Installers run fibre patch cords in open channels above rows of racks. When a rack is added or moved, its cords must leave the channel without kinking over the wall, and the channel holds live cords, so it can't be cut. They need a fibre raceway waterfall adapter: a movable exit that hangs on the channel's side wall, leads cords over it from both directions and drops them straight down under a cover that opens. Some drops hang bare, others run in slit corrugated pipe. One person on a ladder fits it by hand and lays in cords with their plugs on.

The channel is at least 120 mm wide inside. From the wall's inner face to the face of the rail outside it is 17 mm. The rail's slot is 8.2 mm wide and 14.5 mm high inside, with 2 mm lips; its centre lies 27 mm below the wall's edge. The pipe measures 50 mm outside and 44 mm in its grooves, which are 3 mm wide.

The maker moulds plastics and makes fasteners. A mould may have two side slides at most, and assembly is by hand, without glue or welding.

| Item | Target or limit |
|---|---|
| Yearly volume | 12,000 |
| Works cost | €6 |
| Cord bend radius | 35 mm or more |
| Clear passage over the wall | 85 mm wide, 60 mm high at the middle |
| Width along the channel | 215 mm at most |
| Projection beyond the rail's face | 145 mm at most |
| Reach into the channel from the wall | 60 mm at most |
| Mass | aim 0.3 kg, limit 0.5 kg |
| Load | 30 N of cords and 10 N of pipe; outlet sags 2 mm at most |
| Fitting and moving | no tools |
| Pull to open the cover | 10 to 40 N |
| Surroundings | indoors, 0 to 50 °C; plastic around the cords to UL 94 V-0 |

---

**Over the wall in one sweep**

The cords come along the channel from left or right, so each has to make two turns: sideways across the wall, then down. Every surface that turns them needs a radius above 35 mm. I start with 40 mm for both the arched floor over the wall and the flare at each side of the mouth.

A larger radius is tempting. At 50 mm, with the cover's crown still 70 mm above the floor, the adapter stands about 149 mm out from the rail's face, and the limit is 145 mm. Lowering the crown would win that back, but it takes away the loose room above hand-laid cords. At 40 mm the projection is about 129 mm.

The chute is 98 mm wide at the outlet. With a 40 mm flare and a short flat beyond it on each side, the skirt inside the channel comes to 195 mm. A 120 mm chute would spread the cords better, but the same flares and flats make it 217 mm wide, over the limit of 215 mm.

Cords that arrive from the side tend to spring up and out. I therefore let each side wall curl outward above its flare as a wing, with a radius of 42 mm, reaching 45 mm forward of the skirt. Its underside stands about 13 mm above the channel wall's edge, and the cords pass beneath it.

There is a price. Floor and flare meet in a mitre, and a cord drawn taut into that corner bends at about 29 mm. Cords laid slack stay out of it, but the corner does not keep the rule. So floor and flares must grow to 50 mm, for 50 / √2 = 35 mm in the mitre, with the crown 5 mm lower (144 mm projection, 63 mm passage) and shorter flats to hold the width. The load then hangs 20 mm further out: clamps, sag and mass must be reworked.

**A load that hangs outside its support**

The worst simple case puts everything on the pipe's axis, 90 mm out from the rail's face: 30 N of cords, 10 N of pipe and about 4 N of adapter. That is 44 N x 90 mm, or 4.0 N m, trying to tip the adapter away from the channel.

A plain hook over the wall must be loose to go on. With 1 mm of play over a 41 mm deep hook, the pipe's axis sags 90 x 1 / 41 = 2.2 mm, past the limit, and a tug can lift the hook off. So I hang a slotted plate outside the wall and clamp it to the rail with T-headed screws. If I count only the rail's lips as bearing, the lever is half of 14.5 mm, and the screws must pull 4,000 / 7.25 = 550 N together.

A hand gives a small knob about 1 N m. With friction of 0.2 in the M6 thread and under the knob's collar, the clamp force is 1,000 N mm / 2.23 mm, about 450 N. One central clamp is therefore too weak. Two, 74 mm apart, need 275 N each, which leaves a reserve when freshly tightened. How much of it remains once the plastic plate has crept isn't shown and has to be tested.

The plate's slots are open downward, and their closed ends rest on the screws' necks. This sets the height and carries the weight before anything is tightened. Each neck is 7.8 mm round with two flats 6.2 mm apart, and the slot is 6.6 mm wide. The body can drop over a neck only when the T-head stands upright behind the rail's lips, so an unlocked head shows itself at once.

The knob carries a pressed-in nut. It backs off 4 turns before the nut meets the screw's flattened tip, 8.4 mm wide, so it cannot come off the screw and fall into the racks. The tip lies in line with the head, which shows how the head stands and gives fingers a blade to turn it by.

The plate is only 2.4 mm thick at its foot. A 1.5 mm brace stands on each side of each collar and leads the tipping moment into the arch, and two long ribs run on from the inner braces. A thick solid saddle would do the same work with more mass and with sink marks.

**Opening it, and holding the pipe**

A hinged cover needs pins, a separate latch and room to swing. A snap cover needs none of these, which suits the cost target. It leaves outward and upward at 45 degrees, so one straight movement frees both the bend and the vertical part.

The cover's shoulders sit on a rim along each chute wall. The rims' ends are free for 35 mm and act as springs, and four barbs inside the cover's lips catch under them by 0.7 mm. Each tongue stays bent by 0.2 mm, which draws the cover down, so it bends 0.9 mm in all as the barb comes free. The cover's slanting way then takes the barb toward the tongue's root, where the rim is wider: just before it leaves, it bends the tongue about 1.1 mm at 21 mm from the root. Even at the rim's full 3.3 mm thickness the strain is 1.5 x 3.3 x 1.1 / 21² = 1.2 %, and under 2 % with the notch at the root; rigid PVC yields at about 3 %. Two ribs inside each lip enter a 9 mm gap in the rim and stop the cover from sliding round the bend.

The pipe holder is a separate piece. Moulded onto the body, it would stand across the outlet even where cords hang bare. It has a C-shaped opening of 45 mm that enters a groove of the pipe, and a 39 mm mouth through which the slit pipe is curled. Two countersunk M4 screws hold it to the chute's floor. With lock nuts, taking it off for a bare drop would need a hex key and a spanner, so wing nuts sit on them under the arch. The screws keep still by themselves: with friction of 0.2, each newton of clamping lets the countersunk head resist about 0.95 N mm in its seat, while the thread passes on only 0.53 N mm. Its top edge is let into the floor, and the cords then meet a ramp blended at 45 mm radius.

**Material and moulds**

Body, cover and holder are rigid, high-impact PVC. Ordinary ABS burns on, and flame-retardant PC/ABS costs more; PVC puts itself out and stays stiff at 50 °C.

At 12,000 a year each of the three earns an injection mould. The body's mould opens along the skirt, so its walls, plate and ribs lean by 0.5 degrees. One slide forms the mouth and the other the holder's recess and screw holes, which uses up the two allowed. The holder's mould needs one, for its screw holes. The wings stand just outside the chute walls so that the mouth slide can draw. The cover lies tilted in its mould so that both ends of the bend release.

The knobs are glass-filled polyamide, because PVC is too soft for a pressed-in nut that is tightened again and again. The T-screws are headed from wire with rolled threads; at 24,000 a year, cutting a T-head from bar wastes metal and time. Nuts, washers and holder screws are bought.

**Putting it together**

The holder goes on first, with its screws from the cord side and the washers and wing nuts under the arch. A nut is pressed into each knob, the T-screw is run through, and its tip is pinched flat. The two clamps slide up into the plate's slots, and the cover snaps on.

On site the clamps go into the rail first. The body is lowered over them, the knobs are tightened, the cords are laid in and the cover is pressed on. About 26 mm is left for fingers between the knobs and the back of the chute, or 15 mm at a knob's inner end where a wing nut's ear points toward it.

**Against the brief**

- Bend radius: missed in two places. Floor and flares have 40 mm, wings 42 mm and the holder's ramp 45 mm, but a taut cord bends at 29 mm in the mitre, and the holder's foot has a flat ledge of about 5 mm beside the pipe opening. A ramp on the holder must lead cords over it into the pipe at 35 mm or more; its shape has to be worked out.
- Passage over the wall: met, almost 100 mm wide and 68 mm high at the middle, against 85 and 60 mm.
- Width: met, 195 mm.
- Projection: met, about 129 mm.
- Reach into the channel: met, about 50 mm of the 60 mm allowed.
- Mass: limit met with the 40 mm radii, aim missed. I worked toward 270 g; the volumes give about 435 g with holder and clamps. The walls and the deep cover are the reason. Reaching the aim would cost about a third of the plastic, and stiffness, so this stays open: the buyer has to be asked whether a mass between aim and limit will do, or the walls and cover must get thinner. The larger radii add plastic, and the limit has to be checked again with them.
- Load and sag: to be tested. I estimate 1.1 mm at the outlet with the 40 mm radii; the larger ones bring it much nearer the limit, so the test needs them. It also needs a lasting load at 50 °C, since that figure shows no creep.
- Fitting and moving: to be tested. Two knobs are turned by hand, and each stays on its screw, but with a knob two turns slack the tip that turns the head stands only about 3 mm above the knob's hub. The pipe holder comes off for a bare drop by its two wing nuts, also by hand; they have no locking ring, so their hold has to be tested. The holder is changed before the adapter is hung, so that no nut or washer falls into the racks. Cords go in with their plugs on: without its cover the chute is open along its whole length, and the holder's mouth is 39 mm wide.
- Cover pull: to be tested. I estimate 14 to 29 N, depending on friction.
- Surroundings: to be tested. The chosen PVC grade needs its V-0 result at 1 mm, the holder's top edge, and the clamped plate may creep at 50 °C and lose some force. The plate's draft also makes each collar touch at its upper edge first, with 0.16 mm open at the lower.
- Volume: met by the choice of moulding and heading; 12,000 a year is about 50 sets a working day, which one mould for each part covers.
- Cost: not costed. Material, moulds, bought parts and labour have to be added up against the €6 before release. PVC, a one-piece body, a cover without hinge or separate latch, headed screws and bought nuts serve it.

Open points, not yet in the model that follows:

- Larger radii and holder ramp: these hold up release.
- Clamps, sag and mass with the larger radii: so do these.
- Mass above the aim: the buyer's answer decides whether the walls and cover must get thinner.

design.py (build123d, millimetres) builds the pieces and their assembly, and ends with product, the parts list, where each made piece names the folder of its shop programs. Its other words: bodies: what moves as one, the first standing still; joins: how the copies of a body hold; joints: a tree, each at 0 in the pose drawn; after: joints that move first; holds_by: the pair that keeps a setting, or hand, or load; lifts_off: kept on by its weight, or free to be pulled out; stops: copies that meet at the end of a range; followers: pushed along until they touch; order: each copy with the way it comes from, and how far; show: about six seconds of the product at work; stands: false if it is held, hung or bolted down; mounted: what a wall, door or bench holds; set: formed after fitting; comes_out: pulls right out; part_of: the larger machine; limbs: a latch, tab or flap that bends as part of its piece; carries: the load of its use; yearly: how many are made in a year; spec: the ratings, loads, sizes and flows of such a product; tools: tool points with their payload.

FILE: design.py
from math import asin, atan2, degrees, pi, radians, sqrt, tan

from build123d import *


# Body: the skirt's face stands at y = 0, the outlet at z = 0
width, wall = 195, 2.8
draft = 0.5  # walls and chute lean by it
slope = tan(radians(draft))
bend_r = 40  # of the floor and the flares; a cord drawn taut into the mitre between them bends at 29
bend_y, bend_z = bend_r, 61  # the arch's axis, under the crest
edge_r = 85.5  # the side walls' edge, about that axis
chute_w = 98  # inside, at the outlet
inner_r, outer_r = 1, 2  # blends between floor, walls and wings
edge_break = 0.6  # radius of the edges that fibres pass
run_out = 0.2  # a flare fades into the skirt this far behind its face
skirt_z, skirt_r = 28, 6
wing_z, wing_r = 82, 42
wing_reach, wing_tip_r = 45, 3
wing_gap = 101.4  # the wings stand just outside the walls, so that the mould's slide draws
rim_w, rim_h, rim_t, rim_y, rim_z = 116, 7, 3.3, 50, 20  # a turned-down rim on each wall seats the cover
rim_peak, rim_taper = 60, 1  # it is widest so far round the bend, and tapers to both ends for draft
tongue_l, tongue_r = 35, 0.8  # each end of a rim stands free as a spring for the cover's barbs
key_gap, key_x = 9, 54.2  # a gap in each rim keys the cover, so that it cannot slide round the bend
plate_y, plate_w, plate_t, plate_r = 22, 104, 2.4, 2  # mounting plate, for the channel maker's own rail
slot_w, slot_r, slot_lead, clamp_pitch, clamp_z = 6.6, 1, 1, 74, 42  # ISO 273 for M6; the slots key the T-screws' necks and rest on them
brace_pitch, brace_t = 22, 1.5  # a brace each side of each knob's collar carries the chute's overhang
brace_foot, brace_knee, knee_z, brace_d = 6, 12, 55, 18  # they deepen above the sweep of the knob's wings
rib_t, rib_z, cross_rib_y = 1.2, 62, 62
rib_pitch = clamp_pitch - brace_pitch  # the long ribs run on from the inner braces
root_r = 0.4  # at the roots of plate and ribs
saddle_z = 70  # the front ribs pass just over the channel wall's edge
bolt_hole, bolt_pitch, bolt_z = 4.5, 30, 34  # ISO 273 for M4
recess_d, recess_play = 1.1, 0.2  # the pipe holder's top edge is let into the floor
far = 250  # length of trimming bodies

# Cover: radii about the arch's axis
cover_w, cover_t = 121, 2.2
crown_r, dome_r, lip_r = 110, 73, 72.5
lip_draft, lip_end_r, shoulder_r, crease_r = 1, 3, 3, 1
barb_catch, barb_preload, barb_hold, barb_land, barb_lead = 0.7, 0.2, 55, 0.3, 4.5
barb_w, barb_inset = 3.5, 6  # each barb lies so far from its tongue's tip
barb_r = edge_r - rim_h
land_r = barb_r - barb_catch / tan(radians(barb_hold))
barb_places = [Rot(X=-degrees(asin((rim_y + barb_inset - bend_y) / barb_r))), Rot(X=draft - 90) * Pos(Y=bend_z - rim_z - barb_inset)]
key_t, key_play, key_lead = 1.3, 0.2, 2  # two ribs inside each lip run in the rim's gap
window_w = 2.2  # a slot in the shoulder lets the mould's steel reach each barb
cover_way = (0, 1, 1)  # the cover leaves the body, and its mould, this way
key_place = Rot(X=-degrees(atan2(*cover_way[1:])))

# Pipe holder, for slit corrugated pipe of 50 outside, which curls in to pass the mouth
holder_w, holder_d, holder_h, holder_t = 62, 57, 58, 2.4
back_t, back_edge_r, ramp_h, ramp_r, ramp_tip = 3.2, 2.5, 14, 45, 1
pipe_d, pipe_y, mouth_w, horn_r = 45, 31, 39, 4
gusset_d, gusset_h, gusset_r = 45, 20, 0.9  # the gussets stay below the cords' way from the walls to the pipe
sink = 0.2  # of the screw heads, under the face that the cords slide on

# T-screw, ISO metric M6 x 1, its head for the channel maker's own rail (slot 8.2, inside 14.5, lips 2)
screw_d, screw_pitch, screw_l, screw_tip, thread_start = 6, 1, 30, 0.6, 9
head_l, head_w, head_h, head_r, stop_r, rail_lip = 14, 6.2, 3, 3, 0.5, 2
neck_d, neck_l, neck_taper, neck_r = 7.8, 6, 1.5, 0.2  # the neck turns in the rail's slot, but not in the plate's
pilot_d, pinch_l, pinch_t = 4.5, 4, 2  # the plain tip is pinched flat in line with the head: it keeps the knob on, and shows how the head stands
thread_end = screw_l - pinch_l

# Twist knob
collar_d, collar_h, collar_bore, hub_d, hub_h = 18, 14, 11, 16, 20
nut_z, nut_floor, nut_press, knob_bore = 12, 3.5, 0.1, 6.6
grip_span, grip_t, grip_h, grip_r, gap_w, gap_angle, knob_draft = 30, 3.4, 27, 3, 18, 70, 1

# Bought: nuts ISO 4032 M6 (thread, across flats, height), wing nuts DIN 315 M4, ISO 10642 M4 x 16 and ISO 7089 M4
m6_nut = (6, 10, 5.2)
boss_d, boss_top_d, boss_h = 8, 7, 4.6  # of the wing nut, which frees the pipe holder without tools
ear_span, ear_h, ear_t = 20, 10.5, 1.9
bolt_d, bolt_l, bolt_head_d, bolt_key, bolt_key_h = 4, 16, 9, 2.5, 1.5
washer_bore, washer_d, washer_t = 4.3, 9, 0.8

UP = (Align.CENTER, Align.CENTER, Align.MIN)
DOWN = (Align.CENTER, Align.CENTER, Align.MAX)
ON_BASE = (Align.CENTER, Align.MIN)


def floor_y(z):
    """The cable side of the chute's floor at a height."""
    return bend_y + bend_r + (bend_z - z) * slope


def back_face(z, out=0):
    """The (y, z) of a point at a height and so far out from the chute's floor, from the outlet's edge."""
    return (out - z * slope, z)


def arch(radius):
    """All that lies under an arch about the bend's axis. Its legs splay by the draft."""
    with BuildPart() as solid:
        with BuildSketch(Plane.YZ):
            with BuildLine():
                top = CenterArc((bend_y, bend_z), radius, draft, 180 - 2 * draft)
                back = PolarLine(top @ 0, far, draft - 90)
                front = PolarLine(top @ 1, far, -draft - 90)
                Line(back @ 1, front @ 1)
            make_face()
        extrude(amount=far, both=True)
    return solid.part


def flare(depth):
    """All that lies behind the right wall and its flare, from a depth into the wall. It leans out by the draft."""
    with BuildPart() as solid:
        with BuildSketch() as plan:
            with Locations((chute_w / 2 + depth, run_out - bend_z * slope + depth)):
                Rectangle(far, far, align=Align.MIN)
            fillet(plan.vertices().sort_by_distance((0, 0))[0], bend_r - depth)
        extrude(amount=far, dir=(slope, slope, 1))
    return solid.part


def wing(depth):
    """All that lies above the right wing, from a depth into it. It opens toward the mouth by the draft."""
    x, z = wing_gap / 2 + wing_r * slope + depth, wing_z + depth
    with BuildPart() as solid:
        with BuildSketch(Plane.XZ.offset(-bend_y)) as section:
            Polygon((x, z), (far, z), (far, z + far), (x - far * slope, z + far), align=None)
            fillet(section.vertices().sort_by_distance((0, 0))[0], wing_r - depth)
        extrude(amount=far, dir=(slope, -1, slope))
    return solid.part


def passage(depth, corner_r):
    """The room for the cables, grown by a depth into the walls. Its creases are blended."""
    with BuildPart() as room:
        with Locations((0, bend_y, 0)):
            bounds = Box(far / 2, far, bend_z + edge_r + 1, align=(Align.MIN, Align.CENTER, Align.MIN)).shell()
        add(arch(bend_r - depth), mode=Mode.SUBTRACT)
        for behind in (flare(depth), wing(depth)):
            add(behind, mode=Mode.SUBTRACT)
            fillet(room.edges(Select.NEW).filter_by(lambda e: bounds.distance_to(e.center()) > 0.01), corner_r)
        mirror(about=Plane.YZ)
    return room.part


def outline():
    """The body as seen from the side."""
    with BuildPart() as solid:
        with BuildSketch(Plane.YZ):
            with BuildLine():
                edge = CenterArc((bend_y, bend_z), edge_r, draft, 90 - draft)
                FilletPolyline(edge @ 1, (-wing_reach, bend_z + edge_r), (-wing_reach, skirt_z), radius=wing_reach)
                foot = ((edge @ 0).X + (edge @ 0).Y * slope, 0)
                Polyline((-wing_reach, skirt_z), (bend_y, skirt_z), (bend_y, 0), foot, edge @ 0)
            make_face()
        extrude(amount=width / 2, both=True)
    return solid.part


def plate_slot():
    """About the T-screw's axis. Its end lies on the neck, and it widens a little toward the plate's foot."""
    play, drop = (slot_w - head_w) / 2, clamp_z - skirt_z + 1
    with BuildSketch() as slot, Locations((0, -play)):
        Circle(neck_d / 2 + play)
        Rectangle(slot_w, far, mode=Mode.INTERSECT)
        fillet(slot.vertices(), slot_r)
        Trapezoid(slot_w + 2 * drop * tan(radians(slot_lead)), drop, 90 - slot_lead, align=(Align.CENTER, Align.MAX))
    return slot.sketch


def braces():
    """Four braces behind the mounting plate."""
    face = plate_y + plate_t
    with BuildPart() as solid:
        with BuildSketch(Plane.XY.offset(skirt_z)), Locations((0, face)), GridLocations(clamp_pitch, 0, 2, 1), GridLocations(brace_pitch, 0, 2, 1):
            Rectangle(brace_t, brace_d, align=ON_BASE)
        extrude(amount=edge_r, taper=-draft)
        with BuildSketch(Plane.YZ):
            Polygon((face + brace_foot, skirt_z), (far, skirt_z), (far, knee_z + far - face - brace_knee), (face + brace_knee, knee_z), align=None)
        extrude(amount=width, both=True, mode=Mode.SUBTRACT)
    return solid.part


def webs():
    """The slotted mounting plate, its braces and the ribs under the arch. A slot takes a neck only while its T-head stands upright."""
    with BuildPart() as solid:
        with BuildSketch(Plane.XY.offset(skirt_z)), Locations((0, plate_y)):
            Rectangle(plate_w, plate_t, align=ON_BASE)
        extrude(amount=edge_r, taper=-draft)
        with BuildSketch(Plane.XZ), Locations((0, clamp_z)), GridLocations(clamp_pitch, 0, 2, 1):
            add(plate_slot())
        extrude(amount=-bend_y, mode=Mode.SUBTRACT)
        fillet(solid.edges().filter_by(Axis.Y).group_by(Axis.Z)[0], plate_r)
        add(braces())
        for z, start, end in ((saddle_z, 0, plate_y + 1), (rib_z, plate_y + 1, bend_y + bend_r)):
            with BuildSketch(Plane.XY.offset(z)), Locations((0, start)), GridLocations(rib_pitch, 0, 2, 1):
                Rectangle(rib_t, end - start, align=ON_BASE)
            extrude(amount=edge_r, taper=-draft)
        with BuildSketch(Plane.XY.offset(rib_z)), Locations((0, cross_rib_y)):
            Rectangle(rib_pitch, rib_t)
        extrude(amount=edge_r, taper=-draft)
        add(arch(bend_r - wall / 2), mode=Mode.INTERSECT)
    return solid.part


def bolt_holes(start, length):
    """The two holes for the pipe holder's screws, along y."""
    with BuildPart() as holes:
        with BuildSketch(Plane.XZ.offset(-start)), Locations((0, bolt_z)), GridLocations(bolt_pitch, 0, 2, 1):
            Circle(bolt_hole / 2)
        extrude(amount=-length)
    return holes.part


def rim_wedge(across, taper):
    """All that lies between the two rims' outer faces, or their inner ones."""
    with BuildPart() as solid:
        with BuildSketch(Plane(Pos(0, bend_y, bend_z) * Rot(X=-rim_peak) * Pos(Z=edge_r))):
            Rectangle(across, far)
        extrude(amount=-2 * edge_r, taper=taper)
    return solid.part


def key_gaps():
    """The gap in each rim, along the cover's way."""
    with BuildPart() as solid:
        with Locations(Pos(key_x, bend_y, bend_z) * key_place):
            Box(far / 2, key_gap, edge_r + 1, align=(Align.MIN, Align.CENTER, Align.MIN))
        mirror(about=Plane.YZ)
    return solid.part


def rims():
    """A rim outside each wall's edge. Slots free its two ends as tongues."""
    inside = rim_wedge(rim_w - 2 * rim_t, -rim_taper)
    hollows = [inside & arch(edge_r - wall)]
    for root in (Plane.XZ.offset(-rim_y - tongue_l).reverse(), Plane.XY.offset(rim_z + tongue_l)):
        with BuildPart() as slot:
            add(inside)
            split(bisect_by=root, keep=Keep.BOTTOM)
            fillet(slot.edges(Select.LAST).filter_by(lambda e: abs(e.center().X) > chute_w / 2), tongue_r)
        hollows.append(slot.part)
    with BuildPart() as solid:
        with Locations((0, rim_y, rim_z)):
            Box(far, far, far, align=Align.MIN)
        for bound in (flare(wall / 2), arch(edge_r), rim_wedge(rim_w, rim_taper)):
            add(bound, mode=Mode.INTERSECT)
        fillet(solid.edges().filter_by(lambda e: e.center().X > rim_w / 2 - 1 and e.length > rim_h and e.center().Z > rim_z + 1 and e.center().Y > rim_y + 1), edge_break)
        for hollow in (arch(barb_r), *hollows, key_gaps()):
            add(hollow, mode=Mode.SUBTRACT)
        mirror(about=Plane.YZ)
    return solid.part


def recess():
    """The wedge in the chute's floor that takes the pipe holder's top edge. Its origin is the holder's."""
    top = holder_h + recess_play
    with BuildPart() as solid:
        with BuildSketch(Plane.YZ):
            Polygon((1, holder_h - ramp_h), back_face(holder_h - ramp_h), back_face(holder_h, -recess_d), back_face(top, -recess_d), (1, top), align=None)
        extrude(amount=holder_w / 2, both=True)
    return solid.part


def make_body():
    blank = outline()
    with BuildPart() as body:
        add(passage(wall, outer_r))
        add(blank, mode=Mode.INTERSECT)
        add(passage(0, inner_r), mode=Mode.SUBTRACT)
        for axis, radius in ((Axis.Z, skirt_r), (Axis.Y, wing_tip_r)):
            ends = body.edges().filter_by(lambda e: abs(e.center().X) > width / 2 - 0.1)
            fillet(ends.group_by(axis)[0], radius)
        fillet(body.edges().filter_by(lambda e: e.length > 2 * wall and blank.shell().distance_to(e.center()) < 0.01), edge_break)
        add(rims())
        add(webs())
        fillet(body.edges(Select.NEW), root_r)
        add([bolt_holes(floor_y(bolt_z) - 2 * wall, 3 * wall), Pos(Y=floor_y(0)) * recess()], mode=Mode.SUBTRACT)
    return body.part


def cover_section(depth):
    """The cover's outline across the chute, a depth under its outer face: dome, shoulders and lips."""
    half, shoulder = cover_w / 2 - depth, edge_r + cover_t - depth
    with BuildSketch() as section:
        with Locations((0, crown_r - dome_r)):
            Circle(dome_r - depth)
        split(bisect_by=Plane.XZ.offset(-shoulder), keep=Keep.BOTTOM)
        with Locations((0, lip_r)):
            lip = shoulder - lip_r
            Trapezoid(2 * (half + lip * tan(radians(lip_draft))), lip, 90 - lip_draft, align=ON_BASE)
        fillet(section.vertices().filter_by(lambda v: abs(abs(v.X) - half) < 0.01), shoulder_r - depth)
        fillet(section.vertices().filter_by(lambda v: abs(v.Y - shoulder) < 0.01).sort_by(lambda v: abs(v.X))[:2], crease_r)
    return section.sketch


def along_chute(section):
    """A section carried from the crest round the bend and down to the outlet."""
    with BuildPart() as solid:
        revolve((Plane.XZ * section).faces(), Axis.X, draft - 90)
        extrude((Rot(X=draft - 90) * (Plane.XZ * section)).faces(), bend_z, dir=(0, slope, -1))
    return solid.part


def cover_side(inner):
    """The cover as seen from the side, from a radius outward. The lips' ends are rounded."""
    with BuildPart() as solid:
        with BuildSketch(Plane.YZ) as side:
            with BuildLine():
                arcs = [CenterArc((0, 0), radius, draft, 90 - draft) for radius in (inner, far)]
                legs = [PolarLine(arc @ 0, bend_z, draft - 90) for arc in arcs]
                for near, away in (arcs, legs):
                    Line(near @ 1, away @ 1)
            make_face()
            fillet([side.vertices().sort_by_distance(end @ 1)[0] for end in (arcs[0], legs[0])], lip_end_r)
        extrude(amount=far, both=True)
    return solid.part


def barb_plane(place):
    """The plane through a pair of barbs, square to the cover's way off."""
    return Plane((place * Pos(Z=barb_r)).position, x_dir=(1, 0, 0), z_dir=cover_way)


def barbs(place):
    """A barb inside each lip. Its sloping face keeps the tongue a little bent, which draws the cover onto the rim; a firm pull frees it."""
    from_widest = edge_r - (Rot(X=rim_peak) * place * Pos(Z=barb_r)).position.Z
    tongue_x = rim_w / 2 - from_widest * tan(radians(rim_taper)) - barb_preload
    root, tip = rim_w / 2 + 1, tongue_x - barb_catch
    root_top = barb_r + (root - tongue_x) / tan(radians(barb_hold))
    with BuildPart() as pair:
        with BuildSketch(Plane(place * Plane.XZ.location)):
            Polygon((root, root_top), (tip, land_r), (tip, land_r - barb_land), (root, land_r - barb_land - barb_lead), align=None)
            mirror(about=Plane.YZ)
        extrude(amount=3 * barb_w, both=True)
        with Locations(barb_plane(place)):
            Box(far, barb_w, far, mode=Mode.INTERSECT)
    return pair.part


def keys():
    """The ribs inside the lips, standing along z. Their lower ends are bevelled as a lead-in."""
    inner, outer = key_x + 2 * key_play, (cover_w - cover_t) / 2
    foot, top = lip_r + 1, edge_r + cover_t / 4
    with BuildPart() as ribs:
        with BuildSketch(Plane.XY.offset(top)), Locations((inner, 0)), GridLocations(0, key_gap - 2 * key_play - key_t, 1, 2):
            Rectangle(outer - inner, key_t, align=(Align.MIN, Align.CENTER))
        extrude(amount=foot - top, taper=draft)
        chamfer(ribs.edges().filter_by(Axis.Y).group_by(Axis.Z)[0].group_by(Axis.X)[0], key_lead)
        mirror(about=Plane.YZ)
    return ribs.part


def make_cover():
    """Its origin lies on the arch's axis."""
    with BuildSketch() as section:
        add(cover_section(0))
        add(cover_section(cover_t), mode=Mode.SUBTRACT)
        fillet(section.vertices().group_by(Axis.Y)[0], edge_break)
    with BuildPart() as cover:
        add(along_chute(section.sketch))
        add(cover_side(lip_r), mode=Mode.INTERSECT)
        add(key_place * keys())
        for place in barb_places:
            with BuildSketch(barb_plane(place)), GridLocations(cover_w - 2 * cover_t - window_w, 0, 2, 1):
                Rectangle(window_w, barb_w)
            extrude(amount=3 * rim_h, both=True, mode=Mode.SUBTRACT)
            add(barbs(place))
    return cover.part


def holder_back():
    """It leans with the chute's floor. On top it dips into the floor's recess, so that the cords meet only a gentle ramp."""
    knee, tip = holder_h - ramp_h, ramp_tip - recess_d
    with BuildPart() as solid:
        with BuildSketch(Plane.YZ) as side:
            Polygon((0, 0), (back_t, 0), back_face(knee, back_t), back_face(holder_h, tip), back_face(holder_h, -recess_d), back_face(knee), align=None)
            fillet(side.vertices().sort_by_distance(back_face(knee, back_t))[0], ramp_r)
        extrude(amount=holder_w / 2, both=True)
        with BuildSketch() as plan:
            with Locations((0, back_t)):
                Rectangle(holder_w, 3 * back_t, align=(Align.CENTER, Align.MAX))
            fillet(plan.vertices().group_by(Axis.Y)[-1], back_edge_r)
        extrude(amount=holder_h, taper=draft, mode=Mode.INTERSECT)
    return solid.part


def gussets():
    with BuildPart() as solid:
        with BuildSketch(), GridLocations(holder_w - holder_t, 0, 2, 1):
            Rectangle(holder_t, 2 * holder_d)
        extrude(amount=2 * gusset_h, taper=draft)
        with BuildSketch(Plane.YZ):
            Polygon((0, 0), (gusset_d, 0), (gusset_d, holder_t / 2), (0, gusset_h), align=None)
        extrude(amount=holder_w, both=True, mode=Mode.INTERSECT)
        fillet(solid.edges().filter_by(lambda e: e.length > gusset_d + 1), gusset_r)
    return solid.part


def countersinks():
    """For ISO 10642 M4, in the pipe holder's back."""
    with BuildPart() as solid:
        with Locations(Pos(0, *back_face(bolt_z)) * Rot(X=draft - 90)), GridLocations(bolt_pitch, 0, 2, 1), Locations((0, 0, back_t + 1)):
            rim = bolt_head_d / 2 + sink + 1
            Cone(bolt_d / 2, rim, rim - bolt_d / 2, align=DOWN)
        add(bolt_holes(-1, back_t + 1))
    return solid.part


def make_pipe_holder():
    """Its origin lies on the outlet's edge."""
    with BuildPart() as holder:
        with BuildSketch():
            Rectangle(holder_w, holder_d, align=ON_BASE)
        extrude(amount=holder_t, taper=draft)
        with BuildSketch(), Locations((0, pipe_y)):
            Circle(pipe_d / 2)
            Rectangle(mouth_w, holder_d, align=ON_BASE)
        extrude(amount=holder_t, mode=Mode.SUBTRACT)
        fillet(holder.edges().filter_by(lambda e: abs(abs(e.center().X) - mouth_w / 2) < 0.01 and abs(e.center().Z - holder_t / 2) < 0.01), horn_r)
        fillet(holder.edges().group_by(Axis.Z)[-1].filter_by(lambda e: e.center().Y > 1), edge_break)
        add([holder_back(), gussets()])
        fillet(holder.edges().filter_by(Axis.X).sort_by_distance((0, back_t, holder_t))[0], holder_t / 2)
        add(countersinks(), mode=Mode.SUBTRACT)
    return holder.part


def t_head():
    """Two round corners let it turn a quarter in the rail; the other two stop it there, upright."""
    with BuildSketch() as head:
        Rectangle(head_w, head_l)
        fillet(head.vertices().filter_by(lambda v: v.X * v.Y > 0), stop_r)
        fillet(head.vertices().filter_by(lambda v: v.X * v.Y < 0), head_r)
    return head.sketch


def make_t_screw(pinched=True):
    """The head bears on z = 0. Its sides run on as two flats of the round neck. The tip is pinched once the knob is on."""
    with BuildPart() as screw:
        with BuildSketch(Plane.XZ) as profile:
            Polygon((0, -screw_l), (pilot_d / 2, -screw_l), (pilot_d / 2, -thread_end), (screw_d / 2, screw_tip - thread_end),
                    (screw_d / 2, -neck_l - neck_taper), (neck_d / 2, -neck_l), (neck_d / 2, 0), (head_l, 0), (head_l, head_h), (0, head_h), align=None)
            fillet(profile.vertices().sort_by_distance((neck_d / 2, 0))[0], neck_r)
        revolve(axis=Axis.Z)
        extrude(t_head(), screw_l + 1, both=True, mode=Mode.INTERSECT)
        if pinched:
            split(bisect_by=Plane.XY.offset(-thread_end))
            with BuildSketch(Plane.XY.offset(-screw_l)):
                SlotCenterToCenter(pi / 4 * (pilot_d**2 - pinch_t**2) / pinch_t, pinch_t, rotation=90)
            extrude(amount=pinch_l)
        chamfer(screw.edges().group_by(Axis.Z)[0], screw_tip / 2)
    return screw.part


def make_nut(thread, flats, height):
    with BuildPart() as nut:
        with BuildSketch():
            RegularPolygon(flats / 2, 6, major_radius=False)
            Circle(thread / 2, mode=Mode.SUBTRACT)
        extrude(amount=height)
    return nut.part


def make_wing_nut():
    root = boss_top_d / 2 - 0.5
    with BuildPart() as nut:
        Cone(boss_d / 2, boss_top_d / 2, boss_h, align=UP)
        with BuildSketch(Plane.XZ) as ears:
            Polygon((root, 0.5), (ear_span / 2, ear_h / 2), (ear_span / 2, ear_h), (ear_span / 3, ear_h), (root, boss_h), align=None)
            fillet(ears.vertices().group_by(Axis.X)[-1], ear_t)
            mirror(about=Plane.YZ)
        extrude(amount=ear_t / 2, both=True)
        Hole(bolt_d / 2)
    return nut.part

def make_twist_knob():
    """The collar bears on z = 0, close to the plate's braces, and lifts the wings over them. The nut is pressed into the hub."""
    with BuildPart() as knob:
        with BuildSketch():
            Circle(collar_d / 2)
        extrude(amount=collar_h, taper=-knob_draft)
        with BuildSketch(Plane.XY.offset(collar_h)):
            SlotOverall(grip_span, grip_t)
        extrude(amount=grip_h - collar_h, taper=knob_draft)
        with BuildSketch(Plane.XZ), Locations((0, hub_h)):
            Trapezoid(gap_w, grip_h - hub_h, gap_angle, rotation=180, align=(Align.CENTER, Align.MAX))
        extrude(amount=grip_t, both=True, mode=Mode.SUBTRACT)
        with BuildSketch(Plane.XY.offset(collar_h)):
            Circle(hub_d / 2)
        extrude(amount=hub_h - collar_h, taper=knob_draft)
        fillet(knob.edges(Select.NEW).filter_by_position(Axis.Z, collar_h + 1, hub_h - 1), root_r)
        with BuildSketch(Plane.XZ) as ears:
            Rectangle(grip_span, grip_h, align=ON_BASE)
            fillet(ears.vertices().group_by(Axis.Y)[-1], grip_r)
        extrude(amount=collar_d, both=True, mode=Mode.INTERSECT)
        with BuildSketch():
            Circle(collar_bore / 2)
        extrude(amount=nut_z - nut_floor, taper=knob_draft, mode=Mode.SUBTRACT)
        fillet(knob.edges(Select.LAST).sort_by(Axis.Z)[-1], 2 * root_r)
        with BuildSketch(Plane.XY.offset(nut_z)):
            RegularPolygon((m6_nut[1] - nut_press) / 2, 6, major_radius=False, rotation=30)
        extrude(amount=grip_h, mode=Mode.SUBTRACT)
        Hole(knob_bore / 2)
    return knob.part


def make_holder_screw():
    with BuildPart() as screw:
        Cone(bolt_d / 2, bolt_head_d / 2, (bolt_head_d - bolt_d) / 2, align=DOWN)
        Cylinder(bolt_d / 2, bolt_l, align=DOWN)
        with BuildSketch():
            RegularPolygon(bolt_key / 2, 6, major_radius=False)
        extrude(amount=-bolt_key_h, mode=Mode.SUBTRACT)
    return screw.part


def make_washer():
    with BuildPart() as washer:
        Cylinder(washer_d / 2, washer_t, align=UP)
        Hole(washer_bore / 2)
    return washer.part

# Places. The clamps stand locked, as in service: the T-heads upright, and the rail's lips between them and the plate
clamp_x = (-clamp_pitch / 2, clamp_pitch / 2)
head_y = plate_y - rail_lip - (clamp_z + head_l / 2 - skirt_z) * slope
knob_y = plate_y + plate_t + (clamp_z + collar_d / 2 - skirt_z) * slope
knobs = [Location((x, knob_y, clamp_z), (-90, 0, 0)) for x in clamp_x]
bolts = [Location((x, floor_y(bolt_z), bolt_z), (draft - 90, 0, 0)) for x in (-bolt_pitch / 2, bolt_pitch / 2)]

if __name__ == "__main__":
    t_screw, twist_knob, knob_nut = make_t_screw(), make_twist_knob(), make_nut(*m6_nut)
    holder_screw, washer, holder_nut = make_holder_screw(), make_washer(), make_wing_nut()
    assembly = Compound(children=[
        Location() * make_body(),  # Body-1
        Location((0, bend_y, bend_z)) * make_cover(),  # Cover-1
        Location((0, floor_y(0), 0)) * make_pipe_holder(),  # Pipe holder-1
        *[place * Pos(Z=back_t - sink) * holder_screw for place in bolts],  # Holder screw
        *[place * Pos(Z=-wall - washer_t) * washer for place in bolts],  # Washer
        *[place * Pos(Z=-wall - washer_t) * Rot(X=180) * holder_nut for place in bolts],  # Holder nut
        *[Location((x, head_y, clamp_z), (90, 0, 0)) * t_screw for x in clamp_x],  # T-screw
        *[place * twist_knob for place in knobs],  # Twist knob
        *[place * Pos(Z=nut_z) * Rot(Z=30) * knob_nut for place in knobs],  # Knob nut
    ])

yellow = "#f7bc18 plastic"
sides = {1: "left", 2: "right"}
slack = 2 * 360  # degrees of a knob that free the body
backed_off = 360 * (head_y + thread_end - knob_y - nut_z - m6_nut[2]) / screw_pitch  # its nut then meets the pinched tip
upper_give, lower_give = 2.9, 3.3  # degrees that the tongues bend
cover_lift, body_lift = 70, 40  # mm that cover and body come away


def tongue_limbs(side, sign):
    """The two spring ends of one rim. Each bends toward its wall."""
    x = sign * (rim_w - rim_t) / 2
    x0, x1 = x - rim_t / 2 - 0.5, x + rim_t / 2 + 0.5
    root_y, root_z = rim_y + tongue_l - tongue_r, rim_z + tongue_l - tongue_r
    mid_r = edge_r - rim_h / 2
    root_h = sqrt(mid_r**2 - (root_y - bend_y)**2)
    return [
        {"name": f"upper {side} tongue", "of": "Body-1", "range": [0, upper_give], "axis": [0, 0, -sign],
         "box": [[x0, rim_y - 1, bend_z + bend_r], [x1, root_y, bend_z + edge_r + 1]], "at": [x, root_y, bend_z + root_h]},
        {"name": f"lower {side} tongue", "of": "Body-1", "range": [0, lower_give], "axis": [0, sign, 0],
         "box": [[x0, bend_y + lip_r, rim_z - 1], [x1, bend_y + edge_r + 1, root_z]], "at": [x, bend_y + mid_r, root_z]},
    ]


tongues = tongue_limbs("left", -1) + tongue_limbs("right", 1)

product = {
    "name": "Fibre raceway waterfall adapter",
    "yearly": 12000,
    "pieces": {  # the PVC is a rigid, high-impact grade
        "Body": {"folder": "body", "material": "PVC", "finish": yellow},
        "Cover": {"folder": "cover", "material": "PVC", "finish": yellow},
        "Pipe holder": {"folder": "pipe_holder", "material": "PVC", "finish": yellow},
        "T-screw": {"folder": "t_screw", "material": "cold-heading steel C10C", "finish": "zinc steel", "set": True,
                    "threads": [{"male": True, "d": screw_d, "pitch": screw_pitch, "from": [0, 0, -thread_start], "to": [0, 0, -thread_end]}]},
        "Twist knob": {"folder": "twist_knob", "material": "PA6-GF30", "finish": "black plastic"},
        "Knob nut": {"bought": "ISO4032 M6"},
        "Holder screw": {"bought": "ISO10642 M4x16", "finish": "zinc steel"},
        "Washer": {"bought": "ISO7089 M4"},
        "Holder nut": {"bought": "DIN315 M4", "finish": "zinc steel"},
    },
    "bodies": {
        "rail": ["T-screw-1", "T-screw-2"],  # the channel's rail holds them; they slide along it with the adapter
        "adapter": ["Body-1", "Pipe holder-1", *[f"{piece}-{n}" for piece in ("Holder screw", "Washer", "Holder nut") for n in sides]],
        "cover": ["Cover-1"],
        **{f"{side} knob": [f"Twist knob-{n}", f"Knob nut-{n}"] for n, side in sides.items()},
    },
    "joins": [["Cover-1", "Body-1", "snap"], *[[f"Twist knob-{n}", f"Knob nut-{n}", "press"] for n in sides]],
    "limbs": tongues,
    "joints": [
        *[{"name": f"{side} knob", "type": "screw", "on": "rail", "moves": f"{side} knob", "at": [x, knob_y, clamp_z], "axis": [0, 1, 0],
           "pitch": screw_pitch, "range": [0, backed_off], "holds_by": [f"Twist knob-{n}", "Body-1"]}
          for x, (n, side) in zip(clamp_x, sides.items())],
        # Both knobs clamp the body; it rests by its weight and lifts off only once both are slack
        {"name": "lift", "type": "slide", "on": "rail", "moves": "adapter", "at": [0, plate_y, clamp_z], "axis": [0, 0, 1], "range": [0, body_lift],
         "after": {"left knob": slack, "right knob": slack}, "lifts_off": True, "comes_out": True, "holds_by": ["Twist knob-1", "Body-1"]},
        {"name": "cover", "type": "slide", "on": "adapter", "moves": "cover", "at": [0, bend_y, bend_z], "axis": cover_way, "range": [0, cover_lift],
         "comes_out": True, "holds_by": ["Cover-1", "Body-1"]},
    ],
    "followers": [{"joint": tongue["name"], "between": ["Body-1", "Cover-1"], "toward": -1} for tongue in tongues],
    "stops": [{"joint": "cover", "at": 0, "between": ["Cover-1", "Body-1"]},
              {"joint": "lift", "at": 0, "between": ["Body-1", "T-screw-1"]},  # on both necks
              *[{"joint": f"{side} knob", "at": 0, "between": [f"Twist knob-{n}", "Body-1"]} for n, side in sides.items()],
              *[{"joint": f"{side} knob", "at": backed_off, "between": [f"Knob nut-{n}", f"T-screw-{n}"]} for n, side in sides.items()]],
    "order": [
        {"put": ["Body-1"]},
        {"put": ["Pipe holder-1"], "from": [0, 1, 0], "travel": 60},
        {"put": ["Holder screw-1", "Holder screw-2"], "from": [0, 1, slope], "travel": 50},
        {"put": ["Washer-1", "Washer-2"], "path": [[0, -12, 0], [0, 0, -55]]},
        {"put": ["Holder nut-1", "Holder nut-2"], "path": [[0, -12, 0], [0, 0, -55]]},
        *[step for n, side in sides.items() for step in (
            {"group": f"{side} clamp", "steps": [
                {"put": [f"Twist knob-{n}"]},
                {"put": [f"Knob nut-{n}"], "from": [0, 1, 0], "travel": 20},
                {"put": [f"T-screw-{n}"], "from": [0, -1, 0], "travel": screw_l}]},
            {"put": [f"@{side} clamp"], "from": [0, 0, -1], "travel": 60},
        )],
        {"put": ["Cover-1"], "from": cover_way, "travel": cover_lift},
    ],
    "show": [
        {"move": {"cover": cover_lift}, "seconds": 1.2},
        {"move": {"left knob": slack, "right knob": slack}, "seconds": 0.8},
        {"move": {"lift": body_lift}, "seconds": 1},
        {"move": {"lift": 0}, "seconds": 1},
        {"move": {"left knob": 0, "right knob": 0}, "seconds": 0.8},
        {"move": {"cover": 0}, "seconds": 1.2},
    ],
    "stands": False,
    "mounted": ["T-screw-1", "T-screw-2"],  # the channel's rail also bears on the plate
    "part_of": "fibre raceway",
    "carries": [{"on": ["Body-1"], "newtons": 30}, {"on": ["Pipe holder-1"], "newtons": 10}],
    "spec": {
        "size": [width, 195.6, bend_z + crown_r], "grams": 270,
        # The cover and the cords come out first, and both knobs are slackened
        "swap": {"pull": [0, 0, 1], "grip": "Body-1", "release": "left knob", "tools": False, "undo": ["Twist knob-1", "Twist knob-2"]},
    },
}
